# Six-axis palletizing arm, with stand and carton clamp

**Who needs it, and why**
- Packaging plants that still stack cartons by hand at the end of the line.
- They want one arm for today's cartons that can carry heavier tools later.

**Work to be done**
- Rated payload 155 kg, at 2.85 m from the swing axis to the wrist centre.
- Cartons of 400 × 300 mm (ISO 3394 module), up to 25 kg, held by their sides. A power failure must not drop one.
- Carton tops lie 0.9 to 2.2 m above the floor, out to 2.2 m from the swing axis. Placing error within 3 mm.
- Swing through at least 300° in all. Swing, shoulder and elbow at 95°/s or more.
- Two shifts a day.

**What it must fit**
- Conveyors beside the stand are up to 1,350 mm high. The arm's base must sit above them.
- Concrete floor, with 1,250 × 1,250 mm free for the stand.
- At most 2,200 kg complete, without the control cabinet, so that a common fork truck can place it.
- Tool face to ISO 9409-1-160, with M12 threads.
- An existing cabinet supplies 400 V motor power and 24 V. Air comes at 6 bar.

**Surroundings and rules**
- Indoor hall, 5 to 40 °C, with carton dust and splashes at cleaning.
- Stopping and brake release to ISO 10218-1.

**Volume and cost**
- 1,000 a year.
- Factory cost of €28,000, without the cabinet.

**Who makes it**
- We are an industrial-robot maker with machining, fabrication, painting and assembly halls. Established suppliers provide castings, forgings, mouldings, pressings, gears, springs, electronics and drives.

The designer's answer:

## What 155 kg at 2.85 m does to the arm

1. **Load case.** I put the full 155 kg on top of the clamp, which I estimate at 50 kg. With estimated link masses, and the forearm's centre taken well forward to be safe, the stretched arm loads the shoulder with 9.81 × (205 × 2.53 + 95 × 2.5 + 250 × 1.4 + 150 × 0.56) = 11,700 N m.

2. **Link lengths.** The shoulder lies 320 mm forward of the swing axis. The lower arm is 1,125 mm long, and the wrist centre is 1,407 mm from the elbow. With the shoulder at its 85° limit, reach is 320 + 1,125 × sin 85° + 1,407 = 2,848 mm.

## Getting above the conveyors

3. **A welded tube stand, 1,535 mm high.** A concrete block of 1 × 1 × 1.5 m would weigh 3,600 kg, which is over the mass limit. Four 150 × 150 × 8 legs, mitred beams, rails and knees carry a 35 mm top plate. Its seats are milled after welding.

4. **Anchors are essential.** At full reach the moment about the swing axis is about 14,000 N m. The weight resists with only 2,115 kg × 9.81 × 0.565 m = 11,700 N m. Four screw anchors hold each foot. Their pull in an emergency stop has still to be worked out.

## Holding the shoulder up

5. **A spring balancer.** Without one, a 26 N m motor at 84% efficiency needs a ratio of 536:1, and turns the shoulder at only 56°/s. A counterweight 0.8 m behind the axis would need about 900 kg, for some 2,700 kg in all. Three nested springs fit in a swinging drum behind the shoulder. They pull 13 kN with the arm upright and 13 + 0.09 × 232 = 34 kN at 85°, which gives 34 kN × 0.209 m = 7,100 N m.

6. **A one-sided lower arm.** A fork needs a second bearing, bored in line, at each joint. The reducers' main bearings already take tilting moment, so one hollow ductile-iron casting screws to them from the side.

7. **A light wrist.** Each kilogram there costs the shoulder 25 N m, so the wrist and tilt housings are A356 aluminium. They are heat-treated to T6, because the screws would strip as-cast threads.

8. **Motors 5 and 6 ride in the wrist.** Their 14 kg costs about 350 N m at the shoulder. Motors behind the elbow would need concentric shafts and bevel gears in the tube that the harness uses.

## Six drives

9. **Torque and speed.** Ratings allow for losses.

| Axis | Motor × ratio, N m | Rated, N m | Speed |
|---|---|---|---|
| Swing | 26 × 188 = 4,890 | 4,100 | 110°/s |
| Shoulder | 26 × 270 = 7,020 | 5,900 | 110°/s |
| Elbow | 22 × 250 = 5,500 | 4,650 | 110°/s |
| Roll | 23 × 44.3 = 1,020 | 980 | 190°/s |
| Bend | 6.5 × 180 = 1,170 | 980 | 150°/s |
| Turn | 6.5 × 100 = 650 | 430, held under the reducer's 450 | 210°/s |

   - The elbow needs 300 kg × 9.81 × 1.41 m = 4,150 N m, and the tube adds about 200.
   - Swing has no gravity load. Its 10,000 N m peak reaches 95°/s in about 0.6 s with some 3,400 kg m².
   - Without the clamp, bend holds 155 kg at 980 / 1,520 = 0.64 m from its axis. Turn holds it 0.28 m off centre.

10. **Output joints hold by friction.** Twelve M16 screws at the shoulder hold 12 × 103.4 kN × 0.15 × 0.115 m = 21,400 N m, against a 15,000 N m peak. The pin there only sets the angle.

11. **Roll gears without ground flanks.** Their play is 4.2 arc minutes, or 0.8 mm at 0.64 m from the roll axis. Of the 3 mm tolerance that leaves 2.2 for the other joints and for bending, so the cost aim decides for hobbed and hardened teeth.

12. **Stops.** Polyurethane dampers end shoulder and elbow travel, but the shoulder's are too short for an overrun at full speed. A soft steel pin ends the swing. The peak drive torque puts 10,000 / 0.28 = 35.7 kN on it. At its tip, 60 mm out, that bends the Ø40 root with 340 MPa. A slow overrun bends the pin, which is then renewed. One at full speed bends it clear of its lug.

## A harness that survives the swing

13. **A slack loop in the base.** Twisting only the 247 mm straight run by 170° gives 690°/m, while torsion cable takes 360. The harness instead lies three quarters of the way round the axis. Its free length is 1,435 mm, so an even twist is 118°/m.

14. **The route.** Power, signals and air rise through the swing gearbox, run up the hollow lower arm and enter the tube from behind. A loop at the bend axis takes that joint's twist, and a spiral hose serves the clamp. With straight plugs the floor cables would hang 0.8 m behind the stand's centre, and the brief frees only 0.625 m. Angled plugs therefore send them down, and a clamp on a fin behind the rear beam holds them 585 mm from the centre, 1,365 mm above the floor.

## Holding a carton

15. **One fixed jaw and one driven jaw.** A 63 mm cylinder pushes with 1,870 N at 6 bar. The guides' friction leaves about 1,000 N at the pads. With a friction of 0.4, two pads hold 800 N, over three times a 25 kg carton's weight. The jaws close from 510 to 385 mm. A spring-return valve clamps without power, and a check valve traps the air. The jaws are 280 mm wide and their pads 260 mm, because jaws wider than the carton's 300 mm end would catch the next carton. The side guards end above the carton's top. If they reached down beside it, cartons would need gaps of about 75 mm, and four would take 4 × 300 + 3 × 75 = 1,425 mm, too long for a 1,200 mm pallet.

## Making it

- **Large iron parts:** sand-cast, most of them round cores, then machined. At 1,000 a year this gives hollow shapes without costly permanent tools. It asks for draft, and openings for the cores.
- **Aluminium:** wrist and tilt housings are sand-cast; the gear, motor, wrist and tilt covers are gravity die-cast.
- **Stand and clamp frame:** sawn S235 tube and cut plate, welded and painted.
- **Gears:** 16MnCr5, turned, hobbed and case-hardened, ground on bores, shanks and seats but not on the teeth.
- **Balancer shafts and rod, trunnion, idler stud, stop pin, guide sleeves and tool disc:** turned 42CrMo4. The rod eye is cut from plate and bored.
- **Springs:** hot-coiled, peened and preset.
- **Sheet parts:** laser-cut, and bent where needed. The balancer cap is spun.
- **Small parts:** die-cut gaskets, a turned acetal cable guide, turned aluminium tube and flanges, and two FR4 boards.
- **Bought:** motors with brakes and resolvers, reducers, bearings, seals, cylinder, valve, connectors, cables and fasteners.

## Assembly and service

1. Weld, mill, paint and anchor the stand.
2. Join base, gearbox 1 and frame on the bench, because the hub screws go in from below. Lay the harness loop, close the cover and bolt the base down.
3. Add motor 1, the connector plate and the boards, then gearbox 2, motor 2 and the lower arm.
4. Close the balancer under a press and hang it in the frame. Jacking screws run its eye out to the arm.
5. Add the elbow, tube, wrist and clamp. Draw in the rest of the harness, plug in the boards with their cover held off, and fill the oil.

Each axis has a pin or key for its zero position. The boards' cover comes 170 mm out with all leads connected. Six buttons release the brakes one at a time.

## Check against the brief

- **Reach:** met, 2.85 m to the nearest centimetre.
- **Payload:** to be tested. Near 35° the shoulder drive is left an estimated 5,890 N m of its rated 5,900. The elbow has only about 300 N m to spare, so at full reach the load must hang under the wrist. If the weighed links exceed the load case, motor 2 needs more torque.
- **Carton size:** met, with 385 to 510 mm between the pads, and jaws narrower than the carton's end.
- **Carton grip and power failure:** to be tested.
- **Stacking zone:** met. With a carton top at 0.9 m, the wrist lies 0.96 m below the elbow and the arm reaches 0.32 + 1.12 + √(1.407² − 0.96²) = 2.5 m, against 2.2 m. Higher up it reaches farther.
- **Placing within 3 mm:** to be tested, once the reducers' play and the bending are added to the roll's 0.8 mm.
- **Swing range:** met, 340° against 300°.
- **Speeds:** to be tested with full payload. Motors and ratios allow 110°/s, but at its worst angle the shoulder then needs 5,890 N m × 1.92 rad/s = 11.3 kW for a moment, from a motor rated at 5.5 kW. For 95°/s its torque curve must show 26 N m at 4,300 rpm, or a larger motor is due.
- **Conveyor height:** met. The base stands at 1,535 mm, against 1,350, and from 1,365 mm down the floor cables and their clamp stay within 0.625 m of the stand's centre.
- **Floor space:** met, 1,130 mm square of the 1,250 free.
- **Mass:** met by estimate, 1,260 + 650 + 50 = 1,960 kg against 2,200.
- **Tool face and supplies:** met, with eleven M12 threads on a 160 mm circle, and parts for 400 V, 24 V and 6 bar. The cabinet must still be checked for the 40 A peaks of motors 1 and 2.
- **Stopping to ISO 10218-1:** missed at the ends of the swing, where an overrun at full speed bends the stop pin clear of its lug, and at the shoulder's ends, where it overloads lug and stop.
- **Dust, splashes, 5 to 40 °C, two-shift life and the rest of ISO 10218-1:** to be tested, after a sum for the reducers' and bearings' life.
- **Cost:** not costed, so the €28,000 stays open until suppliers have quoted. Sand castings, unground gear flanks and shared motor sizes serve it.

These weak spots stay open:
- The balancer's springs reach 700 to 730 MPa at 85° with the coils' curvature counted, so their fatigue life needs a test. With the outer spring broken, the other two still give 18 kN × 0.209 m = 3,800 N m. Motor 2's brake must then hold (11,700 − 3,800) / 270 = 29 N m, so I chose one of 40 N m.
- The stop pin is too weak for an overrun at full speed. The stretched arm brings ½ × 3,400 × 1.92² = 6.3 kJ at 110°/s. Yielding at about 550 MPa, the Ø40 root resists with 550 × 40³ / 6 = 5.9 kN m, so it bends by 6.3 / 5.9 = 1.07 rad, or 61°. Past 47° the pin clears its lug. To stop the arm within the 44 mm up to there takes over 140 kN. Pin, lug and the gearbox foot's screws have to be sized for that force, or the stop given a longer stroke, and then tested at full speed.
- The shoulder's dampers are too short for an overrun at full speed. With the masses and distances of the load case, the stretched arm has 2,440 kg m² about the shoulder and brings ½ × 2,440 × 1.92² = 4.5 kJ. A 32 mm damper squeezed by half stops that with 4.5 / 0.016 = 280 kN on average, and about twice as much at the end. Lug and stop then bear 230 × 560 / 260 = 500 MPa, and ductile iron yields before that. These stops need a longer stroke, and then a test at full speed.
- The base harness can rub when its loop springs open, and relies on a greased sleeve, which isn't drawn. Unless a life test clears it, the loop needs a guide.
- The clamp narrows the usable bend range, and the controller's limits for it have yet to be worked out.
- The clamp's guards leave the jaws open at the sides, so the cell's fence has to keep hands from them. The buyer has yet to confirm one.
- The fixed jaw and its pad are 13 mm thick, so two rows end to end lie about 15 mm apart and take 815 mm, a little more than an 800 mm pallet. If the buyer won't take that overhang, the jaw or the pattern must change. The driven jaw must face the pallet's edge, since it opens up to 110 mm past the carton.
- The wrist centre stays at least 1.0 m above the floor, so the first layer on a floor-level pallet can lie out of reach. We must ask how high the pallets stand.

The model below doesn't have a stronger swing stop or longer shoulder dampers yet. Release waits for both, and for a trial that stacks a full layer.

design.py (build123d, millimetres) builds the pieces and their assembly, and ends with product, the parts list, where each made piece names the folder of its shop programs. Its other words: bodies: what moves as one, the first standing still; joins: how the copies of a body hold; joints: a tree, each at 0 in the pose drawn; stops: copies that meet at the end of a range; loops: pins that close a linkage; couples: gears, screws, belts and cables; springs: their two ends; cables: drawn only; order: each copy with the way it comes from, and how far; show: about six seconds of the product at work; stands: false if it is held, hung or bolted down; mounted: what a wall, door or bench holds; part_of: the larger machine; yearly: how many are made in a year; spec: the ratings, loads, sizes and flows of such a product; drives: what moves each axis; tools: tool points with their payload. Part 1 of 5:

FILE: design.py
"""Six-axis palletizing arm, 155 kg at 2.85 m, on its welded pedestal, with a carton clamp."""
import math
from functools import cache
from typing import NamedTuple

from build123d import *


# ---------------------------------------------------------------- Kinds of size
# Each link has its own coordinates: x to the robot's right, y forward, z up, with the lower arm upright and the upper arm level.
PITCH = {3: 0.5, 4: 0.7, 5: 0.8, 6: 1, 8: 1.25, 10: 1.5, 12: 1.75, 16: 2, 20: 2.5, 24: 3}
CLEARANCE = {3: 3.4, 4: 4.5, 5: 5.5, 6: 6.6, 8: 9, 10: 11, 12: 13.5, 16: 17.5, 20: 22, 24: 30}
COUNTERBORE = {4: 8, 5: 10, 6: 11, 8: 15, 10: 18, 12: 20, 16: 26, 24: 50}
CAP_HEAD = {3: (5.5, 2.5), 4: (7, 3), 5: (8.5, 4), 6: (10, 5), 8: (13, 6), 10: (16, 8), 12: (18, 10), 16: (24, 14)}  # ISO 4762: head, key
DOWEL_D, DOWEL_LENGTH = 8, 16  # ISO 2338
DOWEL_SLIP = 0.04  # of play where four dowels go into a wheel at once
DIAMOND_PLAY = 0.02  # beside a pilot or a round dowel, a diamond pin bears only across the line to it, on two lands
DIAMOND_WIDTH, DIAMOND_LAND = 0.6, 0.2  # of its diameter
DRILL_POINT, LEAD_IN = 140, 0.8
PLAY, WIDE_PLAY, FLANGE_PLAY = 0.05, 0.1, 0.2  # comes off a spigot; off the reducers' pilots and the pull rod; off the pilots of large flanges
TIGHT = 0.04  # goes on a pressed shaft, or comes off a pressed ring's seat; small bearings take half of it
GASKET, GASKET_GAP = 1, 0.8  # free, and squeezed under a cover
FOAM, FOAM_GAP = 3, 2  # the same for the closed-cell foam under sheet covers
OVERSIZE = {"board": 1.5, "trunk": 2, "deck": 3, "trunnion": 3, "hose": 1.6, "boot": 0.5}  # goes on a rubber insert's diameter, and squeezes its wall by about a tenth
FACE_RING, FACE_RING_SEAT = (126, 3), (132, 2.4, 0)  # an O-ring between two faces, and the counterbore that it lies in
ZERO_PIN, NOTCH_DEPTH = 8, 4  # at an axis's zero the service pin, whose end is relieved to bear only across, passes from one link into the next; a flat key does so at axis 4
SHIM = 1  # chosen in steps of 0.05 to preload a pair of taper bearings


def up(z, x=0, y=0): return Plane((x, y, z), (1, 0, 0), (0, 0, 1))
def down(z, x=0, y=0): return Plane((x, y, z), (1, 0, 0), (0, 0, -1))
def right(x, y=0, z=0): return Plane((x, y, z), (0, 1, 0), (1, 0, 0))
def left(x, y=0, z=0): return Plane((x, y, z), (0, 1, 0), (-1, 0, 0))
def front(y, x=0, z=0): return Plane((x, y, z), (1, 0, 0), (0, 1, 0))
def back(y, x=0, z=0): return Plane((x, y, z), (1, 0, 0), (0, -1, 0))
def flipped(at): return Plane(at.origin, at.x_dir, -at.z_dir)
def clocked(at, angle): return Plane(at.location * Rot(0, 0, angle))
def polar(r, angle, about=(0, 0)): return (about[0] + r * math.cos(math.radians(angle)), about[1] + r * math.sin(math.radians(angle)))
def circle(d, count, first=0): return tuple(polar(d / 2, first + 360 * k / count) for k in range(count))
def corners(w, h, *r): return tuple((i * w / 2, j * h / 2, *r) for i, j in ((1, -1), (1, 1), (-1, 1), (-1, -1)))
def panel(w, h, r): return corners(w - 2 * r, h - 2 * r, r)


class Holes(NamedTuple):
    """Like holes that go down from a plane: drilled, tapped or reamed, under a counterbore that rises by sink."""
    at: Plane
    points: tuple
    d: float
    depth: float
    kind: str = "drill"
    sink: float = 0
    sink_d: float = 0
    fine: float = 0

    @property
    def pitch(self): return self.fine or PITCH[self.d]
    @property
    def pilot(self): return round(self.d - self.pitch, 2) if self.kind == "tap" else self.d - 0.3 if self.kind == "ream" else self.d
    @property
    def pilot_depth(self): return self.depth + (2 * self.pitch if self.kind == "tap" else 1.5 if self.kind == "ream" else 0)
    def on(self, at): return self._replace(at=at)
    def within(self, place): return self.on(Plane(place.location.inverse() * self.at.location))
    def seats(self, lift=0): return [self.at.location * Pos(u, v, lift) for u, v in self.points]


class Bolts(NamedTuple):
    """A screwed joint: the heads bear on a plane, the thread begins grip below it, and a dowel may clock the two parts."""
    d: int
    length: int
    at: Plane
    points: tuple
    grip: float
    sink: float = 0
    dowel: tuple = ()

    @property
    def face(self): return self.at.offset(-self.grip)
    @property
    def clear(self): return Holes(self.at, self.points, CLEARANCE[self.d], self.grip + 0.5, "drill", self.sink, COUNTERBORE.get(self.d, 0))
    @property
    def tapped(self): return Holes(self.face, self.points, self.d, self.length - self.grip + 2 * PITCH[self.d], "tap")
    @property
    def pin_below(self): return Holes(self.face, (self.dowel,), DOWEL_D, DOWEL_LENGTH / 2 + 0.5, "ream")
    @property
    def pin_above(self): return self.pin_below._replace(at=flipped(self.face), points=((self.dowel[0], -self.dowel[1]),))


class Turned(NamedTuple):
    """A stepped round piece along z: from start, each step is (diameter, z at its end). Its edges are chamfered."""
    start: float
    outside: tuple
    inside: tuple = ()
    edge: float = 0.6
    sharp: float = 0  # the diameter that teeth are cut in keeps its edges

    @property
    def end(self): return self.outside[-1][1]

    def side(self, way):
        """(r, z) from start to end, outside (way 1) or inside (way -1)."""
        steps, z0, out = self.outside if way > 0 else self.inside, self.start, []
        for k, (d, z1) in enumerate(steps):
            drilled = way < 0 and d < 20
            drops = [way * (d - steps[n][0]) / 2 * (not drilled) if 0 <= n < len(steps) else 99 for n in (k - 1, k + 1)]
            a, b = (max(min(self.edge, drop / 2), 0) * (d != self.sharp) for drop in drops)
            out += [(d / 2 - way * a, z0)] * (a > 0) + [(d / 2, z0 + a), (d / 2, z1 - b)] + [(d / 2 - way * b, z1)] * (b > 0)
            z0 = z1
        return out or [(0, self.start), (0, self.end)]


class Seat(NamedTuple):
    """A machined bore that goes down from a plane, with a lead-in chamfer."""
    at: Plane
    d: float
    depth: float
    lead: float = LEAD_IN


class Spigot(NamedTuple):
    """A pilot ring that stands on a flange."""
    at: Plane
    d: float
    height: float
    bore: float = 0


class Recess(NamedTuple):
    """A circlip's groove that rises from a plane in a bore."""
    at: Plane
    d: float
    width: float


class Notch(NamedTuple):
    """A slot for the zero key, sunk below a plane along its y."""
    at: Plane
    long: float


def zero_hole(at, place, depth): return Holes(at, (place,), ZERO_PIN, depth, "ream")


class Gear(NamedTuple):
    module: float
    teeth: int
    start: float
    end: float
    thinned: float = 0.06  # in modules

    @property
    def r(self): return self.module * self.teeth / 2
    @property
    def tip(self): return self.module * (self.teeth + 2)
    @property
    def backlash(self): return self.thinned * self.module


class Motor(NamedTuple):
    """A bought servo motor: flange face on z = 0, shaft toward +z."""
    square: float
    length: float
    flange: float
    pilot: float
    pcd: float
    screw: int
    shaft: float
    reach: float
    socket: float  # its two sockets lie this far behind the flange, and look along +x
    shank: tuple = (22, 40)  # the flatted shank that its hollow shaft takes: diameter and length

    def bolts(self, at, length): return Bolts(self.screw, length, flipped(at).offset(self.flange), circle(self.pcd, 4, 45), self.flange)
    def lid(self, at): return flipped(at).offset(self.length + GASKET_GAP)
    def lid_bolts(self, at): return Bolts(5, 20, self.lid(at).offset(LID_HEIGHT - 6), corners(self.square - 16, self.square / 3), LID_HEIGHT - 6 + GASKET_GAP, 6)
    def seat(self, at, depth): return Seat(flipped(at), self.pilot, depth)
    @property
    def pad(self): return panel(self.square + 4, self.square + 4, 14)


class Reducer(NamedTuple):
    """A bought cycloidal reducer: the back of its flange on z = 0, the output face toward +z."""
    od: float
    pilot: float
    pcd: float
    back: float
    flange: float
    front: float
    face: float
    hub: float
    bore: float
    race: float

    def bolts(self, at, d, length, count): return Bolts(d, length, at.offset(self.flange), circle(self.pcd, count, 180 / count), self.flange)


# ---------------------------------------------------------------- Axes and pose
SHOULDER_Y, SHOULDER_Z = 320, 780
LOWER_ARM, ELBOW_RISE, UPPER_ARM, WRIST_TO_FLANGE = 1125, 200, 1392.5, 200
POSE = {"swing": -2.5, "shoulder": 21, "elbow": 17, "roll": 0, "bend": 52, "turn": 15}
RANGE = {"swing": (-170, 170), "shoulder": (-65, 85), "elbow": (-180, 70), "roll": (-300, 300), "bend": (-130, 130), "turn": (-360, 360)}

# ---------------------------------------------------------------- Bought drives
LID_HEIGHT = 18
LARGE_MOTOR = Motor(176, 255, 25, 130, 210, 10, 35, 44, 222)  # axes 1 and 2
ELBOW_MOTOR = Motor(150, 244, 16, 110, 178, 10, 35, 28, 214)
ROLL_MOTOR = Motor(130, 262, 18, 95, 154, 8, 35, 74, 232)
WRIST_MOTOR = Motor(100, 180, 15, 80, 115, 8, 25, 20, 188, (16, 22))  # axes 5 and 6; its sockets stand on its rear face
REAR_SOCKET_X = -14  # their mouths, beside the shaft's tail
SWING_REDUCER = Reducer(410, 353, 380, 45, 30, 72, 85, 310, 130, 20)
SHOULDER_REDUCER = Reducer(395, 353, 374, 45, 30, 72, 85, 310, 50, 20)
ELBOW_REDUCER = Reducer(325, 284, 304, 50, 24, 68, 80, 245, 44, 20)
BEND_REDUCER = Reducer(180, 150, 165, 25, 14, 36, 42, 126, 30, 9)
TURN_REDUCER = Reducer(160, 130, 145, 25, 12, 34, 42, 104, 28, 9)
REDUCTION = {"swing": 47, "shoulder": 270, "elbow": 250, "bend": 60, "turn": 100}
SHANK_FLAT, DRAW_THREAD, INPUT_SCREW = 1.5, 10, 90  # every shank is flatted and tight; it goes in chilled, and is drawn home by an M6 screw that takes this much thread
HUB_RECESS = 4  # a link's pilot on its reducer's carrier

# ---------------------------------------------------------------- Pedestal
STAND, STAND_HEIGHT, ROBOT_Y = 1000, 1535, 28
LEG, LEG_WALL, BEAM_HEIGHT = 150, 8, 200
RAIL, RAIL_WALL, RAIL_Z = 120, 6, 480
KNEE, KNEE_WALL, KNEE_REACH = 100, 5, 135
FOOT_PLATE, FOOT_THICK, ANCHOR_PITCH = 280, 20, 216
RIB_OUT, RIB_HIGH, RIB_THICK = 52, 160, 10
TOP_PLATE, TOP_THICK, TOP_HOLE = 950, 35, 300
FOOT_SEAT, FOOT_SEAT_ROOM = 2, 5  # four seats for the feet are milled level after welding
TOP_UNDER = STAND_HEIGHT + FOOT_SEAT - TOP_THICK
TOP_TABLE_HOLES = Holes(up(TOP_THICK), circle(460, 6), 9, TOP_THICK + 1)  # they hold it for milling
LEG_AT = (STAND - LEG) / 2
BEAM_UNDER = TOP_UNDER - BEAM_HEIGHT
LEG_TUBE, RAIL_TUBE = (LEG, LEG, LEG_WALL, BEAM_UNDER - FOOT_THICK), (RAIL, RAIL, RAIL_WALL, STAND - 2 * LEG)  # wide, high, wall, long
BEAM_TUBE, KNEE_TUBE = (LEG, BEAM_HEIGHT, LEG_WALL, STAND - LEG, 45), (KNEE, KNEE, KNEE_WALL, KNEE_REACH * math.sqrt(2), 45)  # and mitre
CABLE_FIN = (105, 50, 15)  # long, high, thick: stands behind the rear beam and carries the floor cables' clamp, above conveyor height
FLOOR_CLIP = Holes(right(81, -585, 1365), ((0, 0),), 10, CABLE_FIN[2], "tap")

# ---------------------------------------------------------------- Base
BASE_R, BASE_UNDER, BASE_TOP, BASE_WALL, BASE_ROOF = 336, 15, 150, 12, 17
FOOT_HEIGHT = 68
HOLD_DOWN = tuple(polar(400, 90 * k + a) for k in range(4) for a in (37.5, 52.5))
BASE_BOLTS = Bolts(24, 100, up(FOOT_HEIGHT - 2), HOLD_DOWN, FOOT_HEIGHT - 2, 8)
FRONT_FOOT = ((317, 243, 43), (243, 334, 43), (190, 270, 24), (300, 150, 24))
REAR_FOOT = ((317, -243, 43), (335, -415, 25), (215, -415, 25), (190, -270, 24), (300, -150, 24))
FEET = tuple(tuple((way * x, y, r) for x, y, r in foot) for way in (1, -1) for foot in (FRONT_FOOT, REAR_FOOT))
SLEEVE_D, SLEEVES_AT = 40, HOLD_DOWN[::4]  # two guide sleeves round opposite bolts locate the base
GUIDE_SLEEVE = Turned(-6, ((SLEEVE_D - PLAY / 2, 13),), ((26, 13),), 1)
BASE_FLOOR, BOTTOM_AT, BOTTOM_R, BOTTOM_OPENING_R = 25, down(14), 320, 292
BOTTOM_THICK = 2
BOTTOM_BOLTS = Bolts(5, 10, BOTTOM_AT.offset(FOAM_GAP + BOTTOM_THICK), circle(616, 16, 11.25), FOAM_GAP + BOTTOM_THICK)
BASE_CHEEK = ((BASE_UNDER, 250, 357, -205, 210, 14), (126, 250, 351, -185, 15, 14))
BOX_TOP, BOX_BACK = 200, -616
BOX_HOLES = Holes(up(BOX_TOP, 0, BOX_BACK + 10), ((-240, 0), (240, 0)), 6, 9, "tap")  # for a cable guard
BOX_PLAN = ((-272, -625, 10), (272, -625, 10), (262, -475, 20), (222, -425, 20), (-222, -425, 20), (-262, -475, 20))
BOX_ROOM = ((-253, -581, 18), (253, -581, 18), (249, -478, 22), (215, -438, 22), (-215, -438, 22), (-249, -478, 22))
TUNNEL_WIDTH, TUNNEL_TOP = 410, 142
BOX_FACE = back(BOX_BACK, 0, 107)
PLATE_AT = BOX_FACE.offset(FOAM_GAP)
PLATE_SIZE, PLATE_THICK, BOX_WINDOW = (552, 178), 6, (500, 136)
PLATE_BOLTS = Bolts(6, 16, PLATE_AT.offset(PLATE_THICK), (*corners(530, 130), *corners(170, 158)), PLATE_THICK + FOAM_GAP)
OPTION_X, OPTION_SIZE, OPTION_WINDOW, OPTION_THICK = (-162, 22), (176, 144), (140, 112), 2
OPTION_BOLTS = Bolts(5, 10, up(OPTION_THICK), corners(158, 122), OPTION_THICK + FOAM_GAP)
POWER_AT, SIGNAL_AT, AIR_AT, EARTH_AT = (160, 8), (222, -38), (222, 36), (122, -47)  # on the connector plate
POWER_BOLTS = Bolts(4, 10, up(5), corners(32, 110), 5)
SIGNAL_BOLTS = Bolts(4, 10, up(5), corners(32, 32), 5)
LUG_THICK, LUG_REACH = 2, 22  # an earth wire's ring terminal with its toothed washer
PLATE_EARTH = Bolts(6, 8, flipped(Plane(PLATE_AT.location * Pos(*EARTH_AT, -LUG_THICK))), ((0, 0),), LUG_THICK)
BASE_EARTH = Bolts(6, 8, clocked(back(-430, 60, 155), 90), ((0, 0),), LUG_THICK)  # on a bare boss in the connector box
POWER_CUTOUT, SIGNAL_CUTOUT, AIR_THREAD = (36, 92), 28, 16
BASE_SEAT = Seat(up(BASE_TOP), 460, BASE_ROOF + 1)
TABLE_HOLES = Holes(down(0), tuple((way * x, -y) for way in (1, -1) for x, y in ((298, 298), (312, -325), (296, -395), (332, -395))), 9, FOOT_HEIGHT + 1)  # they hold the casting on the machine's table
SYNC_Y, SYNC_THICK = -326, 25
SYNC_SHAPE = ((-98, 3, 3), (62, 3, 3), (62, 82, 3), (-40, 106, -20), (-63, 165, 3), (-132, 165, 3), (-132, 95, 3), (-107, 68, -6))
SYNC_BOLTS = Bolts(10, 90, up(BASE_TOP + 75, 0, SYNC_Y), ((-20, 0), (42, 0)), 75, 13)
SYNC_DOWELS = tuple(SYNC_BOLTS._replace(dowel=(x, 0)) for x in (-80, 11))
SWING_ZERO_AT = (-79, 308)
SWING_ZERO = (zero_hole(back(SYNC_Y - SYNC_THICK / 2), SWING_ZERO_AT, SYNC_THICK + 1), zero_hole(back(-250), SWING_ZERO_AT, 10))  # in the bracket, and in the deck
HARNESS_CLIP, WRIST_CLIP, HOSE_CLIP, DRAIN_CLIP = (46, 85, 10, 14), (24, 28, 6, 8), (16, 20, 6, 8), (10, 28, 6, 8)  # bore, its height, and the stud's thread and length
BASE_CLIP = Holes(down(BASE_TOP - BASE_ROOF, 11, -256), ((0, 0),), 10, BASE_ROOF + 6.5, "tap")
SWING_BEND, SWING_LOOP = 100, (100, 100, 272, 184)  # the harness's radii: down from axis 1, and in each quarter of its slack loop from there to that clip
SWING_LOOP_Z = BOTTOM_AT.origin.Z - FOAM_GAP + HARNESS_CLIP[0] / 2
ROOF_CLIP = Holes(down(BASE_TOP - BASE_ROOF, -150, -207), ((0, 0),), 6, 10, "tap")  # holds the drain hose above that loop
COCK_CLIP = Holes(down(BASE_UNDER, OPTION_X[0], -545), ((0, 0),), 6, BASE_FLOOR - BASE_UNDER + 2.5, "tap")  # holds gearbox 1's drain cock behind the left option plate
COCK_CLIP_AT = flipped(COCK_CLIP.at).offset(BASE_FLOOR - BASE_UNDER)
COCK_AT = Plane(COCK_CLIP_AT.location * back(0, 0, WRIST_CLIP[1]).location)

# ---------------------------------------------------------------- Axis 1
NECK_FLANGE_R, NECK_FLANGE_TOP, NECK_R, NECK_BORE_R, NECK_TOP = 305, 170, 226, 211, 292
NECK_RIBS, NECK_RIB_TOP, STOP_LUG_TOP, NECK_PARTING = 20, 212, 256, 157
SWING_AT = down(270)
CARRIER_Z = SWING_AT.origin.Z - SWING_REDUCER.face
NECK_SPIGOT = Spigot(down(BASE_TOP), BASE_SEAT.d - 2 * FLANGE_PLAY, 7, BASE_SEAT.d - 46)
NECK_BOLTS = Bolts(12, 35, up(NECK_FLANGE_TOP - 2), circle(566, NECK_RIBS, 9), NECK_FLANGE_TOP - 2 - BASE_TOP, 4, polar(250, 0))
NECK_WEB = (BASE_TOP + 6, 184)  # under and over the web that carries the gearbox's hub
NECK_TABLE_HOLES = Holes(down(NECK_WEB[0]), circle(364, 4, 45), 6.75, NECK_WEB[1] - NECK_WEB[0] + 2)  # they hold the casting for machining, and screws close them
NECK_BLANKS = Bolts(8, 16, NECK_TABLE_HOLES.at, NECK_TABLE_HOLES.points, 0)
WEEP_HOLES = tuple(Holes(Plane(Rot(0, 0, a) * right(NECK_R + 12, 0, NECK_WEB[1] + 4).location), ((0, 0),), 6.6, 38) for a in (63, 117))  # they drain the cup outward
DRAIN_PORT = Holes(down(BASE_TOP + 1, -54), ((0, 0),), 12, 12, "tap", 2, 20, 1.5)
DRAIN_WAY = Holes(DRAIN_PORT.at, DRAIN_PORT.points, 8, CARRIER_Z - BASE_TOP)
TUBE_SEAL_AT = up(CARRIER_Z - FACE_RING_SEAT[1] - 10)
NECK_SEATS = (Seat(up(CARRIER_Z + HUB_RECESS), SWING_REDUCER.hub, HUB_RECESS), Seat(up(CARRIER_Z), *FACE_RING_SEAT), Seat(up(CARRIER_Z - FACE_RING_SEAT[1]), 90, 10), Seat(TUBE_SEAL_AT, 78, 24, 0))
SWING_CASE_BOLTS = SWING_REDUCER.bolts(SWING_AT, 16, 55, 16)
SWING_HUB_BOLTS = Bolts(16, 60, down(BASE_TOP), circle(230, 12, 15), CARRIER_Z - BASE_TOP, 0, polar(115, 0))
DECK_R, DECK_UNDER, DECK_TOP, DECK_PAD, DECK_WALL = 250, 296, 384, 392, 15
CENTRE_GEAR, SWING_PINION = Gear(2, 112, 0, 22), Gear(2, 28, 2, 28)
CENTRE_GEAR_AT = up(322)
CENTRE_GEAR_BLANK = Turned(0, ((CENTRE_GEAR.tip, 22),), ((90, 12), (130, 22)), sharp=CENTRE_GEAR.tip)
CENTRE_GEAR_BOLTS = Bolts(8, 25, CENTRE_GEAR_AT.offset(12), circle(110, 6), 12)
MOTOR_1_ANGLE = 205
MOTOR_1_AT = clocked(down(DECK_PAD, *polar(CENTRE_GEAR.r + SWING_PINION.r, MOTOR_1_ANGLE)), 90 - MOTOR_1_ANGLE)
CABLE_TUBE = Turned(-232, ((70 - PLAY, 0), (94, 6)), ((60, 6),), 1.5)
CABLE_TUBE_BOLTS = Bolts(5, 12, up(DECK_PAD + 6), circle(82, 4, 70), 6)
AXIS_1_CABLES = ((20, 0, 0), (10, 17, 0), (12, -7, 15), (12, 7, 15), (8, 8, -15), (8, -17, 0))  # trunk, air, motors 1 and 2, signals, brakes: diameter and place
DECK_MARK_AT, DECK_MARK = Plane(Rot(0, 0, 252) * right(DECK_R + 6, 0, 318).location), panel(72, 34, 4)  # the pad for the zero mark
# The stop pin bears the drive's peak torque. It stays soft and tough: in a slow overrun it bends, takes the blow, and is renewed.
STOP_PIN_AT = down(DECK_UNDER + 1, 0, 280)
STOP_PIN_SEAT, STOP_PIN_HEAD = Seat(STOP_PIN_AT, 40, 55), 33  # its screw's head lies so far below the frame
STOP_PIN_BOSS = ((0, STOP_PIN_AT.origin.Y, 36), (0, 200, 76))
STOP_PIN = Turned(-STOP_PIN_SEAT.depth, ((STOP_PIN_SEAT.d - PLAY, 36), (32, 60)), ((9, STOP_PIN_HEAD), (15, 60)))
STOP_PIN_BOLT = Bolts(8, 100, STOP_PIN_AT.offset(STOP_PIN_HEAD), ((0, 0),), STOP_PIN_HEAD + STOP_PIN_SEAT.depth)

# ---------------------------------------------------------------- Frame and axis 2
FRAME_LEFT, FRAME_RIGHT, RIM_R = -70, 50, 217
UPRIGHT = ((SHOULDER_Y, SHOULDER_Z, 192), (415, 485, 75), (235, 372, 40), (140, 390, 40))
FRAME_CHIN = ((305, -40, 140, 60, 200, 55), (345, -52, 200, 60, 275, 70), (395, -48, 196, 112, 350, 70), (440, -30, 135, 130, 420, 60), (485, -20, 45, 190, 440, 28))
CHIN_ROOM = ((387, -20, 178, 136, 318, 55), (425, -10, 134, 150, 378, 45), (458, -4, 70, 188, 404, 25))
FRAME_RIB = ((-54, 148, 178, 368, 854, 12), (-174, 152, 172, 372, 606, 8))
UPRIGHT_ROOM = ((142, 404, 20), (262, 404, 20), (415, 485, 59), (466, 590, 14), (SHOULDER_Y, SHOULDER_Z, -198), (148, 625, 14))
SHOULDER_AT = right(FRAME_RIGHT, SHOULDER_Y, SHOULDER_Z)
MOTOR_2_AT = clocked(right(FRAME_LEFT, SHOULDER_Y, SHOULDER_Z), 180)
SHOULDER_CASE_BOLTS = SHOULDER_REDUCER.bolts(SHOULDER_AT, 12, 50, 32)
# At axes 2 and 3 a lug cast on the lower arm backs a damper on each side, which a cast stop squeezes against it: the damper's screw takes none of the blow.
# Axis 2's peak torque gives 65 kN there; 260 kN bend lug and stop to 230 MPa. The dampers are renewed after an overrun at speed, but axis 2's are too short for one at full speed.
DAMPER_SIZE, LUG_WIDTH, LUG_HEIGHT = (44, 56, 32), 60, 55
STOP_LENGTH, STOP_TAIL_R, STOP_GAP, ZERO_GAP, ZERO_RISE = 100, 34, 8, 4, 16  # the gaps: from a stop to the carrier's face, and from lug to lug; the zero holes lie so far outside the dampers' middle


def end_stop(r, angle, way):
    """The outline of a stop whose flat face a damper meets one degree past that angle."""
    face, half = LUG_WIDTH / 2 + DAMPER_SIZE[2], DAMPER_SIZE[1] / 2
    tail = face + STOP_LENGTH - STOP_TAIL_R
    spots = ((r - half, face + 8, 8), (r + half - 8, face + 8, 8), (math.sqrt((r + 8) ** 2 - tail ** 2), tail, STOP_TAIL_R))
    return tuple((*polar(across, angle + 91 * way, polar(out, angle + way)), corner) for out, across, corner in spots)


SHOULDER_DAMPER_R, SHOULDER_HUB_AT = 232, SHOULDER_AT.offset(SHOULDER_REDUCER.face)
SHOULDER_STOPS = tuple(end_stop(SHOULDER_DAMPER_R, 90 - end, way) for end, way in zip(RANGE["shoulder"], (1, -1)))
STOP_GUSSET = ((-54, 0.62), (FRAME_RIGHT - 5, 1))  # under each of them: x, and its share of the full outline
SHOULDER_ZERO = zero_hole(SHOULDER_HUB_AT.offset(-LUG_HEIGHT - ZERO_GAP), (0, SHOULDER_DAMPER_R + ZERO_RISE), 41)
BOARD_FACE = left(FRAME_LEFT, 305, 512)
BOARD_COVER_AT = BOARD_FACE.offset(FOAM_GAP)
BOARD_COVER_SIZE, BOARD_COVER_THICK, BOARD_ROOM = (204, 164), 2, (168, 128, 94)
BOARD_COVER_BOLTS = Bolts(5, 12, BOARD_COVER_AT.offset(BOARD_COVER_THICK), (*corners(186, 120), (0, 73), (0, -73)), BOARD_COVER_THICK + FOAM_GAP)
BOARD_THICK, STANDOFF, STANDOFF_D = 1.6, 12, 5.4
MEASURE_BOARD, MEASURE_BOARD_V, MEASURE_BOARD_HOLES = (156, 72), -22, (*corners(146, 62), (0, 0))
BRAKE_BOARD, BRAKE_BOARD_V, BRAKE_BOARD_HOLES = (156, 40), 38, (*corners(146, 30), (-20, 0), (20, 0))
MEASURE_PLUGS, BRAKE_PLUG = {"controller": (-66, 3), "axis 1": (-55, -14), "axis 2": (-49, -24), "trunk": (4.2, -23), "battery": (60, 14)}, (-46, -14)
BUTTONS, BUTTON_HOLE = tuple((20 * k - 50, 10) for k in range(6)), 12  # sunk in sealing boots, so that only a pin releases a brake
MEASURE_BOARD_AT = Plane(flipped(BOARD_COVER_AT).location * Pos(0, -MEASURE_BOARD_V, STANDOFF))
BRAKE_BOARD_AT = Plane(BOARD_COVER_AT.location * Pos(0, BRAKE_BOARD_V, -STANDOFF - BOARD_THICK))
BOARD_CABLE_HOLE = Holes(right(44, 268, 528), ((-20, 0), (20, 0)), 25, 22)
BOARD_CABLES = (((8, -4.5, -4), (8, 4.5, -4), (6, -4, 5), (6, 4, 5)), ((12, 0, 0),))  # in each of those holes
BATTERY_AT = left(FRAME_LEFT + BOARD_ROOM[2], 340, 512)
BATTERY = (38, 70, 38)  # its case holds a D cell, IEC ER34615
BATTERY_BOLTS = Bolts(4, 10, BATTERY_AT.offset(4), ((0, 42), (0, -42)), 4)

# ---------------------------------------------------------------- Balancer
CRADLE_X, CRADLE_Y, CRADLE_Z, CRADLE_GAP = 188, -315, 640, 185
CRADLE_HALF = CRADLE_X - FRAME_LEFT


def beside_drum(rows, way): return tuple((z, *sorted((CRADLE_X + way * a, CRADLE_X + way * b)), *rest) for z, a, b, *rest in rows)


CRADLE_TOP = ((530, 162, 255, -382, -240, 26), (600, 178, 255, -386, -244, 24), (660, 180, 254, -382, -248, 24), (688, 184, 249, -366, -264, 24), (702, 196, 238, -340, -290, 18))
RIGHT_HORN = ((320, 40, 200, -150, -20, 40), (370, 90, 285, -265, -80, 40), (420, 200, 375, -335, -150, 35), (470, 300, 430, -368, -215, 30), *beside_drum(CRADLE_TOP, 1))
LEFT_HORN = ((320, -85, 60, -218, -150, 25), (370, -88, 90, -295, -178, 30), (420, -82, 70, -345, -198, 30), (470, -72, 42, -370, -220, 28), *beside_drum(CRADLE_TOP, -1))
APRON = ((303, 0, 125, -212, -140, 30), (345, -25, 200, -282, -125, 40), (390, -35, 280, -330, -140, 40), (432, -10, 335, -338, -190, 40))
CRADLE_ROOM = ((386, -68, 272, -270, -200, 22), (420, -66, 344, -316, -213, 22), (460, -59, 402, -348, -231, 22), (492, -55, 421, -361, -244, 22))
CRADLE_ROOF = ((24, 496, 8), (54, 432, 14), (232, 448, 30), (298, 458, 14), (346, 494, 12))  # the horns' inner walls run down into the apron, so that each is a closed box
CRADLE_WINDOW_AT, CRADLE_WINDOW = up(400, 142, -264), panel(136, 80, 30)  # in that roof, for the core
HORN_ROOM = ((470, 165, 215, -342, -246, 18), (530, 180, 234, -364, -260, 18), (585, 202, 234, -366, -264, 14))
HORN_HOLES = Holes(back(-380), ((400, 498), (368, 480)), 9, 30)
DRUM_R, DRUM_BORE_R, DRUM_BACK, DRUM_FLOOR, DRUM_FRONT, DRUM_NOSE, DRUM_BOSS = 162, 151, -198, 302, 322, 330, 181
DRUM_FLANGE, DRUM_LID_THICK, DRUM_LID_HOLE = 32, 10, 110
DRUM_EYE_HOLE = Holes(up(DRUM_R + 28, 0, 110), ((0, 0),), 12, 22, "tap")  # for a lifting eye
LID_LOBES = (70, 190, 310)
DRUM_LID = tuple(c for lobe in LID_LOBES for c in (*((*polar(170, lobe + a), 16) for a in (-20, 0, 20)), (0, 0, 171)))
DRUM_LID_BOLTS = Bolts(10, 25, back(DRUM_BACK - DRUM_LID_THICK), tuple(c[:2] for c in DRUM_LID if c[2] == 16), DRUM_LID_THICK)
CAP_THICK, CAP_R = 1.5, 95
CAP_PROFILE = ((0, 0), (48, 0), (67, 18), (CAP_R, 18))  # its inside, from the crown outward
CAP_BOLTS = Bolts(6, 10, back(DRUM_BACK - DRUM_LID_THICK - CAP_THICK), circle(164, 4, 38), CAP_THICK)
JACK_THREADS = (12, circle(164, 4, 83))  # under the cap: four shop screws in them push the piston off the lid, with 3.9 kN each
DRUM_VENT = (5, (polar(84, -31),))  # through cap and lid
EYE_CRANK = 215
EYE = polar(EYE_CRANK, math.degrees(math.atan2(CRADLE_Z - SHOULDER_Z, CRADLE_Y - SHOULDER_Y)))  # on the lower arm; dead centre with the arm upright
EYE_R, EYE_WIDTH, EYE_NECK, EAR_R, EAR_SLOT = 52, 40, 80, 48, 48
EYE_SHAPE = ((0, 0, EYE_R), (6 - EYE_NECK, 22, 6), (6 - EYE_NECK, -22, 6))
EYE_THREAD = Holes(left(9 - EYE_NECK), ((0, 0),), 24, 40, "tap", 9.2, 25)
ROLLER_BEARING = (40, 80, 28)  # BS2-2208-2RS: a sealed 22208, with a grease groove in its outer ring
EYE_SEATS = (Seat(up(EYE_WIDTH / 2), ROLLER_BEARING[1] - TIGHT, (EYE_WIDTH + ROLLER_BEARING[2]) / 2), Seat(up(-ROLLER_BEARING[2] / 2), 72, (EYE_WIDTH - ROLLER_BEARING[2]) / 2 + 0.5, 0))
EYE_GROOVE, EYE_CIRCLIP = Recess(up(ROLLER_BEARING[2] / 2), 83.5, 2.65), (73, 83.5, 2.5)  # DIN 472, 80 x 2.5
EYE_FLANK = Plane(Rot(0, 0, 110) * right(EYE_R, 7).location)


def grease_way(at, depth): return (Holes(at, ((0, 0),), 6, 7, "tap"), Holes(at, ((0, 0),), 4, depth))  # for a DIN 71412 nipple


EYE_GREASE = grease_way(EYE_FLANK, 15)
DRUM_GREASE = tuple(grease_way(up(64, way * (DRUM_BOSS - ROLLER_BEARING[2] / 2)), 31) for way in (1, -1))
ROD_D, ROD_LENGTH = 55, 505
ROD = Turned(-58, ((24, 0), (ROD_D - WIDE_PLAY, ROD_LENGTH), (24, ROD_LENGTH + 36)), (), 1.5)
ROD_THREADS = {-1: 32, 1: 31}  # their lengths at the piston's end and at the eye's
PISTON = Turned(-42, ((292, -25), (236, -17), (186, -9), (144, 0)), ((100, -32), (24.2, 0)), 1)
GUIDE = Turned(-220, ((84, -34), (100 - PLAY, 0), (150, 12)), ((60, -180), (57, -35), (60, 5), (65, 12)))
GUIDE_BUSH, ROD_WIPER = (ROD_D, 60, 40), (ROD_D, 65, 7)
GUIDE_BOLTS = Bolts(10, 25, front(DRUM_NOSE + 12), circle(126, 6), 12)
OUTER_SPRING, INNER_SPRING, CORE_SPRING = (26, 292, 5.75, 630), (21, 232, 7.25, 620), (17, 182, 9, 595)  # wire, outside, active coils, free length; wound in alternate hands
CRADLE_SIDES = (right(CRADLE_X + CRADLE_HALF, CRADLE_Y, CRADLE_Z), clocked(left(FRAME_LEFT, CRADLE_Y, CRADLE_Z), 180))
REAR_SHAFT = Turned(DRUM_BOSS - ROLLER_BEARING[2] - CRADLE_HALF, ((40, DRUM_BOSS - CRADLE_HALF), (50 - PLAY, 0)), (), 1)
KEEPER, KEEPER_THICK = ((0, 0, 36), (0, -125, 22)), 6
KEEPER_BOLTS = tuple(Bolts(16, 30, side.offset(KEEPER_THICK), ((0, -68), (0, -125)), KEEPER_THICK) for side in CRADLE_SIDES)
EAR_AT = right(CRADLE_X + 46, *EYE)
FRONT_SHAFT = Turned(-80, ((40, -32), (50 - PLAY, 0)), ((17.5, -27), (26, 0)), 1)
EYE_SPACER = Turned(-68, ((49, -60),), ((40.2, -60),))
FRONT_SHAFT_BOLT = Bolts(16, 70, EAR_AT.offset(-27), ((0, 0),), 54)

# ---------------------------------------------------------------- Lower arm
ARM_WALL, ARM_FOOT_X, ARM_HEAD_X = 11, FRAME_RIGHT + SHOULDER_REDUCER.face, 255
# z, inner x, outer x, rear y, front y, and how wide the inner and the outer face are as a share of the whole
ARM_ROWS = ((-173, 146, 222, -22, 22, .94, .9), (-160, 146, 230, -70, 70, .94, .9), (-125, 146, 250, -122, 122, .94, .9), (-70, 146, 277, -160, 160, .94, .9), (0, 146, 311, -175, 175, .94, .9),
            (70, 146, 347, -168, 170, .94, .88), (150, 146, 387, -146, 158, .9, .72), (240, 150, 417, -126, 146, .8, .52), (360, 180, 430, -118, 138, .68, .46), (620, 188, 430, -116, 136, .66, .45),
            (790, 220, 430, -116, 136, .72, .45), (900, 261, 428, -120, 138, .85, .52), (1010, 263, 416, -136, 144, .92, .72), (LOWER_ARM, 263, 386, -151, 151, .94, .88), (1185, 263, 367, -138, 138, .94, .9),
            (1233, 263, 351, -105, 105, .94, .9), (1263, 263, 341, -60, 60, .94, .9), (1274, 263, 337, -20, 20, .94, .9))
FOOT_POCKET, FOOT_POCKET_X = ((0, 0, 133),), ARM_FOOT_X + 28
HEAD_POCKET, HEAD_POCKET_X = ((0, LOWER_ARM, 108), (0, 1005, 42)), ARM_HEAD_X + 48
ARM_CORE_NECK = (1010, HEAD_POCKET_X + 6, 403, -116, 124, .96, .72)  # the long core's row where it meets the upper pocket
SHOULDER_HUB_BOLTS = Bolts(16, 50, right(FOOT_POCKET_X - 2), circle(230, 12, 15), 26, 4, polar(115, 0))
ELBOW_HUB_BOLTS = Bolts(12, 70, right(HEAD_POCKET_X - 2, 0, LOWER_ARM), circle(180, 20, 9), 46, 4, polar(108, 0))
ELBOW_DAMPER_R = 196
LUGS_AT = (left(ARM_FOOT_X - LUG_HEIGHT, 0, SHOULDER_DAMPER_R), left(ARM_HEAD_X - LUG_HEIGHT, 0, LOWER_ARM - ELBOW_DAMPER_R))
LUG_SIDE = ((3, LUG_WIDTH / 2 - 3, 3), (LUG_HEIGHT - 8, LUG_WIDTH / 2 + 6, -6), (LUG_HEIGHT + 8, 70, 10), (LUG_HEIGHT + 28, 92, 3))  # from its tip to its foot in the arm's wall
DAMPER_BOLTS = tuple(Bolts(6, 16, side(way * (LUG_WIDTH / 2 + 4), at.origin.X + 3 + DAMPER_SIZE[0] / 2, at.origin.Z), ((0, 0),), 4, DAMPER_SIZE[2] - 3) for at in LUGS_AT for side, way in ((front, 1), (back, -1)))
ARM_ZEROS = tuple(zero_hole(at, (0, way * ZERO_RISE), 14) for at, way in zip(LUGS_AT, (-1, 1)))
ARM_VENTS = tuple(Holes(right(x, 0, z), circle(100, 6), 6.6, x - hub - 8) for x, z, hub in ((FOOT_POCKET_X, 0, ARM_FOOT_X), (HEAD_POCKET_X, LOWER_ARM, ARM_HEAD_X)))  # they hold the casting for machining and drain the hubs
ARM_CLIPS = tuple(Holes(right(x, 0, z), ((0, 0),), 10, 25, "tap") for x, z in ((FOOT_POCKET_X, 82), (HEAD_POCKET_X, 1000)))
ARM_EARTH = Bolts(6, 8, right(FOOT_POCKET_X + LUG_THICK, 45, 68), ((0, 0),), LUG_THICK)
ARM_DRILLED = (*ARM_VENTS, *ARM_CLIPS, ARM_EARTH.tapped, *(b.tapped for b in DAMPER_BOLTS))
ARM_BOSSES = Holes(right(436), ((-22, 320), (42, 320), (-22, 850), (42, 850)), 10, 28, "tap")  # for a dress pack
ARM_RIBS = (((240, -119, 340), (288, -117, 880)), ((196, -168, 70), (214, -133, 205)))  # from end to end, along the inner edge of its rear face
ARM_PIPS = ((-98, ((202, 420, 13),)), (-98, ((205, 560, 13),)), (-108, ((378, 936, 9), (390, 922, 9))))  # small bosses on its rear bevels: their face's y, and their outline

# ---------------------------------------------------------------- Elbow housing, axes 3 and 4
ELBOW_X = ARM_HEAD_X - ELBOW_REDUCER.face
ELBOW_AT, ELBOW_RIM_R = right(ELBOW_X), 168
MOTOR_3_AT = right(90)
ELBOW_CASE_BOLTS = ELBOW_REDUCER.bolts(ELBOW_AT, 12, 45, 20)
ELBOW_STOP_FACES = tuple(end_stop(ELBOW_DAMPER_R, end - 90, way)[:2] for end, way in zip(RANGE["elbow"], (-1, 1)))
ELBOW_STOP = (*ELBOW_STOP_FACES[1], (*polar(165, 35), 50), *ELBOW_STOP_FACES[0][::-1], (0, 0, -ELBOW_RIM_R - 3))  # one block serves both ends
ELBOW_ZERO = zero_hole(clocked(right(ARM_HEAD_X - LUG_HEIGHT - ZERO_GAP), 180), (0, ELBOW_DAMPER_R + ZERO_RISE), SHOULDER_ZERO.depth)
ELBOW_CHEEK = ((0, 0, 160), (208, -12, 32), (180, 150, 45), (58, 215, 50), (-105, 200, 45))
ELBOW_WEB = ((-30, 110, 8), (110, -45, 8), (110, 150, 8))
NOSE_Y, CASE_FRONT, CASE_FLOOR, CASE_JOINT, COVER_BACK = 262, -152, -176, -222, -290
BARREL = ((0, -160), (128, -160), (128, -100), (120, -80), (120, 130), (138, 180), (138, NOSE_Y), (0, NOSE_Y))
BARREL_ROOM = ((0, -190), (98, -190), (98, -125), (107, -105), (107, NOSE_Y + 10), (0, NOSE_Y + 10))
GEAR_CASE, CASE_WALL = ((0, 0, 172), (-252, 30, 58), (-268, -116, 54), (135, -140, 34)), 22
CASE_AT = back(CASE_JOINT, 0, ELBOW_RISE)
CASE_CLIP = Holes(down(29.6, -185, -190), ((0, 0),), 6, 11, "tap")
CASE_SCREWS = (*(polar(161, a) for a in (5, 50, 95)), (-165, 111), (-288, 60), (-305, -45), (-300, -145), (-170, -160), (-10, -162), (150, -156))
GEAR_COVER_BOLTS = Bolts(8, 25, CASE_AT.offset(12), CASE_SCREWS, 12, 50, (-90, -161))
GEAR_COVER_DOWELS = (GEAR_COVER_BOLTS, GEAR_COVER_BOLTS._replace(dowel=polar(161, 72)))
CASE_PAD = ((-160, 110, 5), (-85, 130, 5), (-85, 160, 5), (-160, 160, 5))  # a flat for a spirit level
COVER_HOLES = Holes(back(COVER_BACK + 2, 0, ELBOW_RISE), tuple(polar(110, a) for a in (35, 95, 215, 275)), 6, 9, "tap")  # for a dress pack
COVER_PIPS = circle(216, 3, 65)
# Axis 4's gears run on fixed, bored centres, with 0.06 modules of play once hardened: 0.15 and 0.09, or 4.2 arc minutes at the axis.
# That takes up 0.20 and 0.12 of run-out and uneven growth, as their flanks stay as quenched and are not ground
ROLL_WHEEL, IDLER_PINION, IDLER_WHEEL, ROLL_PINION = (Gear(*sizes, 0.03) for sizes in ((2.5, 113, 8, 44), (2.5, 17, 22, 64), (1.5, 120, 64, 82), (1.5, 18, 0, 22)))
IDLER_ANGLE, MOTOR_4_ANGLE = 187, 207
IDLER_XZ = polar(ROLL_WHEEL.r + IDLER_PINION.r, IDLER_ANGLE, (0, ELBOW_RISE))
IDLER_AT = back(CASE_FLOOR + 16, *IDLER_XZ)
MOTOR_4_AT = clocked(back(CASE_FRONT + 4, *polar(IDLER_WHEEL.r + ROLL_PINION.r, MOTOR_4_ANGLE, IDLER_XZ)), 90)
NOSE_BEARING, TAIL_BEARING, IDLER_BEARING = (170, 230, 38), (150, 210, 38), (25, 52, 16.25)  # 32934, 32930, 30205
NOSE_SEAL, GUIDE_SEAL, TUBE_SEAL = (200, 230, 15), (90, 110, 10), (70, 90, 10)
NOSE_BEARING_Y, TUBE_START, TUBE_END, TUBE_PILOT = 206, 290, 940, 140
ROLL_SHAFT = Turned(-200, ((150, -136), (156, 204), (170, 244), (190, 246), (200, 265), (232, TUBE_START), (TUBE_PILOT - PLAY, TUBE_START + 6)), ((110, -190), (104, -165), (128, 250), (116, TUBE_START + 6)), 1)  # a piece apart from the arm tube
ROLL_WHEEL_AT = back(CASE_FLOOR)
ROLL_WHEEL_BLANK = Turned(SHIM, ((176, 8), (ROLL_WHEEL.tip, 44)), ((150.02, 24), (104, 36), (240, 44)), sharp=ROLL_WHEEL.tip)
ROLL_WHEEL_CIRCLE = circle(130, 20)  # every fifth place takes a dowel

ROLL_WHEEL_BOLTS = Bolts(10, 30, ROLL_WHEEL_AT.offset(36), tuple(p for k, p in enumerate(ROLL_WHEEL_CIRCLE) if k % 5), 12)
ROLL_WHEEL_DOWELS = tuple(ROLL_WHEEL_BOLTS._replace(dowel=p) for p in ROLL_WHEEL_CIRCLE[::5])
ROLL_ZERO = (Notch(front(NOSE_Y, 0, ELBOW_RISE + 133), 26), Notch(up(116, 0, TUBE_START - 12.5), 40))  # in the housing's nose, and across the roll shaft's flange
IDLER_SHOULDERS, IDLER_JOURNAL = (16, 103), IDLER_BEARING[0] + TIGHT / 2
ROLL_SHIM, IDLER_SHIM, IDLER_WASHER = (150, 180, SHIM), (42, 52, SHIM), (25, 36, 2)  # DIN 988
# The idler wheel is shrunk on between a shoulder and the rear bearing. With friction 0.10 its hub holds 720 N m, twice the peak of 361; the key alone would bear 270 MPa.
IDLER_SEAT, IDLER_SHRINK, IDLER_HUB_END = 32, 0.05, IDLER_SHOULDERS[1] - IDLER_WASHER[2]
IDLER_SHAFT = Turned(0, ((IDLER_JOURNAL, IDLER_SHOULDERS[0]), (33, 22), (IDLER_PINION.tip, IDLER_PINION.end), (IDLER_SEAT + IDLER_SHRINK, IDLER_HUB_END - 0.2), (IDLER_JOURNAL, 119)), sharp=IDLER_PINION.tip)
IDLER_WHEEL_BLANK = Turned(IDLER_WHEEL.start, ((IDLER_WHEEL.tip, IDLER_WHEEL.end), (2 * IDLER_SEAT, IDLER_HUB_END)), ((IDLER_SEAT, IDLER_HUB_END),), 0.4, IDLER_WHEEL.tip)
IDLER_KEY, IDLER_KEY_Z = (10, 8, 32, 11), (IDLER_WHEEL.start + IDLER_HUB_END) / 2  # DIN 6885: wide, high, long, and its floor from the axis
IDLER_SEATS = tuple(Seat(at, IDLER_BEARING[1], IDLER_BEARING[2] + SHIM) for at in (IDLER_AT.offset(IDLER_SHOULDERS[0]), flipped(IDLER_AT.offset(IDLER_SHOULDERS[1]))))  # in the housing, and in the cover
CABLE_GUIDE_AT, CABLE_GUIDE_SEAT = back(COVER_BACK, 0, ELBOW_RISE), 124
SEAL_SLEEVE = Turned(-108, ((GUIDE_SEAL[0], -22), (CABLE_GUIDE_SEAT - PLAY, 0), (168, 8)), ((80, -12), (116, 8)), 1)  # the guide seal runs on its plunge-ground end
SEAL_SLEEVE_BOLTS = Bolts(5, 16, CABLE_GUIDE_AT.offset(SEAL_SLEEVE.end), circle(146, 3, 60), SEAL_SLEEVE.end)
CABLE_GUIDE = Turned(SEAL_SLEEVE.inside[0][1], ((SEAL_SLEEVE.inside[1][0] - 2 * FLANGE_PLAY, SEAL_SLEEVE.end), (168, 16)), ((78, -5), (108, 16)), 3)
CABLE_GUIDE_BOLTS = Bolts(5, 20, CABLE_GUIDE_AT.offset(11), circle(146, 3), 11, 6)
TUBE_R, TUBE_BORE_R, TUBE_MOUTH, TUBE_RECESS = 84, 74, 128, 7
TUBE_FLANGES = ((116, 20, 91), (110, 24, 87))  # radius, thickness, and the radius of its neck
TUBE_BOLTS = Bolts(12, 35, front(TUBE_START + 20), circle(206, 12, 15), 20, 0, polar(103, 0))
WRIST_BOLTS = Bolts(12, 50, back(TUBE_END - 24), circle(198, 12, 15), 24, 0, polar(99, 0))
HATCH_AT, HATCH_R, HATCH_HOLE = right(108, 668), 52, 60
HATCH = Turned(-5, ((HATCH_HOLE - 0.2, 0), (2 * HATCH_R - 4, 8), (66, 20)), (), 3)
HATCH_BOLTS = Bolts(5, 16, HATCH_AT.offset(8), circle(82, 4, 45), 8)

# ---------------------------------------------------------------- Wrist, axes 5 and 6
WRIST_BACK, WRIST_HALF, FORK_GAP, FORK_ROOT, POCKET_X = TUBE_END - UPPER_ARM, 144, 88, -176, 110
WRIST_SPIGOT = Spigot(back(WRIST_BACK), TUBE_PILOT - FLANGE_PLAY, 6)
WRIST_SIDE = ((0, 0, 108), (-330, 48, 60), (-330, -48, 60))
WRIST_ROWS = ((WRIST_BACK, 110, 110, 109), (-415, 112, 111, 107), (-360, 130, 118, 84), (-280, 137, 122, 70), (-200, 137, 119, 62), (-130, 134, 104, 56))  # y, half width, half height, corner
WRIST_ROOM = ((-405, 62, 62, 60), (-370, 92, 88, 60), (-290, 101, 102, 52), (-192, 101, 100, 46))
SCOOP_D, SCOOP_WALL = 210, 14  # room for the tool disc at both ends of axis 5's range
SCOOPS_AT = tuple(Plane(Rot(-end, 0, 0) * front(WRIST_TO_FLANGE - 22).location) for end in RANGE["bend"])
CHEEK_CLIP = Holes(right(POCKET_X, -135, -40), ((0, 0),), 6, 11, "tap")
AXIS_5_CABLES = ((9, -6, 0), (6, 0, -7.5), (8, 6, 0), (5, 0, 7.5))  # motor 6, its resolver, air, valve: diameter and place in the trunnion
HAND_CABLES = ((8, 0, -3), (5, 0, 4.5))
WRIST_COVER_HEIGHT, WRIST_COVER_FLANGE = 46, 9
WRIST_SIDES = (right(WRIST_HALF), left(-WRIST_HALF))
WRIST_SCREWS = (*(polar(99, a) for a in (-75, -25, 25, 75)), *((y, z) for y in (-70, -165, -260) for z in (-99, 99)), (-362, -87), (-362, 87), (-381, 0))
WRIST_COVER_BOLTS = tuple(Bolts(6, 16, side.offset(7), WRIST_SCREWS, 7, 38) for side in WRIST_SIDES)
BEND_ZERO_AT = (99, 0)
BEND_ZERO = (zero_hole(WRIST_SIDES[0], BEND_ZERO_AT, WRIST_HALF - FORK_GAP + 1), zero_hole(right(83), BEND_ZERO_AT, 11))  # through the right cheek, and in the tilt housing
BEND_ZERO_WAY = WRIST_COVER_BOLTS[0].clear._replace(points=(BEND_ZERO_AT,), d=CLEARANCE[ZERO_PIN])  # through cover and gasket
WRIST_COVER_HOLES = tuple(h.within(WRIST_SIDES[0].offset(GASKET_GAP)) for h in (WRIST_COVER_BOLTS[0].clear, BEND_ZERO_WAY))
BEND_AT = right(-124)
BEND_WHEEL, BEND_IDLER, BEND_PINION = Gear(2, 75, 0, 16), Gear(2, 80, 0, 16), Gear(2, 25, 7, 25)
BEND_GEARS_X = -154
BEND_IDLER_Y = -BEND_WHEEL.r - BEND_IDLER.r
MOTOR_5_Y = BEND_IDLER_Y - BEND_IDLER.r - BEND_PINION.r
MOTOR_5_AT = clocked(left(18 - WRIST_HALF, MOTOR_5_Y), 180)
MOTOR_FLANGE = Turned(0, ((170 - FLANGE_PLAY, 18), (136, 24)), ((WRIST_MOTOR.pilot, 24),))
MOTOR_FLANGE_BOLTS = Bolts(6, 25, MOTOR_5_AT.offset(18), circle(154, 6, 30), 18)
BEND_CASE_BOLTS = Bolts(8, 25, flipped(BEND_AT), circle(BEND_REDUCER.pcd, 12, 15), BEND_REDUCER.flange)
BEND_HUB_BOLTS = Bolts(10, 70, flipped(BEND_AT).offset(12), circle(88, 12, 15), 12 + BEND_REDUCER.face, 0, polar(30, 0))  # their preload shears the aluminium's thread with 85 MPa
BEND_WHEEL_BLANK = Turned(0, ((BEND_WHEEL.tip, 16),), ((20, 16),), sharp=BEND_WHEEL.tip)
BEND_WHEEL_KEY = (6, 12.8)  # DIN 6885: wide, and its roof from the axis
BEND_WHEEL_BOLT = Bolts(8, 20, left(BEND_GEARS_X - 18), ((0, 0),), 2.5)
BEND_IDLER_BLANK = Turned(0, ((BEND_IDLER.tip, 16),), ((42, 2), (47 - TIGHT / 2, 16)), sharp=BEND_IDLER.tip)
IDLER_STUD_AT = left(-WRIST_HALF, BEND_IDLER_Y)
IDLER_STUD = Turned(-8, ((20 - PLAY, 0), (26, 12), (20, 25.8)), ((9, 25.8),))
IDLER_STUD_BOLT = Bolts(8, 50, IDLER_STUD_AT.offset(28), ((0, 0),), 36)
STUD_BEARING, TILT_BEARING = (20, 47, 14), (70, 100, 16)  # 6204, 61914
TILT_HALF, TILT_BACK, TILT_BOSS_R, TILT_ROOM = 85, -72, 70, 114
DISC_THICK = 28
TURN_AT, MOTOR_6_AT = front(WRIST_TO_FLANGE - DISC_THICK - TURN_REDUCER.face), front(46)
TILT_ROWS = ((TILT_BACK, 80, 71, 24), (0, 80, 74, 26), (60, 81, 76, 36), (100, 82, 81, 72), (130, 83, 83, 82))
# Gearbox 5 locates the tilt housing. The bearing opposite is held on the trunnion (k5), which takes 0.009 of its C3 clearance of 0.025 to 0.051, and slides in the cheek (H7).
TRUNNION = Turned(TILT_HALF - 5, ((TILT_BEARING[0] + TIGHT / 4, POCKET_X), (80, POCKET_X + 8)), ((38, POCKET_X + 8),), 1)
TRUNNION_GROOVE, TRUNNION_CIRCLIP = Recess(down(POCKET_X - TILT_BEARING[2]), 67, 2.65), (67, 79, 2.5)  # DIN 471, 70 x 2.5
TILT_BEARING_SEAT = Seat(right(POCKET_X), TILT_BEARING[1], POCKET_X - FORK_GAP + 1)
TRUNNION_BOLTS = Bolts(6, 50, right(TRUNNION.end), circle(54, 4), TRUNNION.end - TRUNNION.start)
CABLE_CHANNEL_AT, CABLE_CHANNEL = right(69), ((-26, -26, 12), (26, 26, 12))  # leads from the trunnion's bore past motor 6 to two of its cut corners
TILT_COVER_HEIGHT, TILT_COVER_PLAN = 86, panel(160, 142, 24)
TILT_COVER_AT = back(TILT_BACK - GASKET_GAP)
TILT_COVER_BOLTS = Bolts(5, 16, TILT_COVER_AT.offset(7), corners(141, 80), 7 + GASKET_GAP, 3)
TURN_CASE_BOLTS = TURN_REDUCER.bolts(TURN_AT, 8, 25, 8)
DISC_AT = TURN_AT.offset(TURN_REDUCER.face)
TOOL_DISC = Turned(-HUB_RECESS, ((124, 10), (200, DISC_THICK)), ((TURN_REDUCER.hub, 0), (30, 20), (100, DISC_THICK)), 1)  # ISO 9409-1-160-11-M12
TURN_ZERO_AT = polar(91, 75)
TURN_ZERO = (zero_hole(TURN_AT, TURN_ZERO_AT, 24), zero_hole(up(TOOL_DISC.end), TURN_ZERO_AT, 19))  # through a lug under the tilt housing, and the tool disc
TOOL_HOLES = Holes(up(TOOL_DISC.end), circle(160, 12)[1:], 12, 21.5, "tap")
TOOL_PIN, TOOL_PIN_LENGTH = Holes(up(TOOL_DISC.end), circle(160, 12)[:1], 12, 12.5, "ream"), 24
DISC_BOLTS = Bolts(8, 25, up(11), circle(76, 12, 15), 11, 10, polar(23, 0))

# ---------------------------------------------------------------- Oil plugs, M16 x 1.5, and harness brackets


def plugs(at, depth, *points): return Holes(at, points, 16, depth, "tap", 6, 26, 1.5)


OIL_PLUG = Turned(-10.5, ((16, 0), (20, 1.5), (21, 4.5)))  # DIN 908 on its DIN 7603 ring
FRAME_PLUGS = (plugs(up(DECK_TOP - 4), 14, (125, -55), (40, -125)), plugs(left(FRAME_LEFT + 5, SHOULDER_Y, SHOULDER_Z), 27, (0, 122), (0, -122)))
ELBOW_PLUGS = (plugs(left(101), 26, (0, 108), (105, 55)),)
GEAR_COVER_PLUGS = (plugs(back(COVER_BACK + 3, 0, ELBOW_RISE), 14, (-245, 28), (45, -112)),)
WRIST_PLUGS = (plugs(up(107, -120, -112), 14, (0, 0)), plugs(down(-107, -120, -112), 14, (0, 0)))
TILT_PLUGS = (plugs(up(77, 0, 86), 26, (0, 0)), plugs(down(-77, 0, 86), 26, (0, 0)))
JUNCTION = (70, 60, 56)
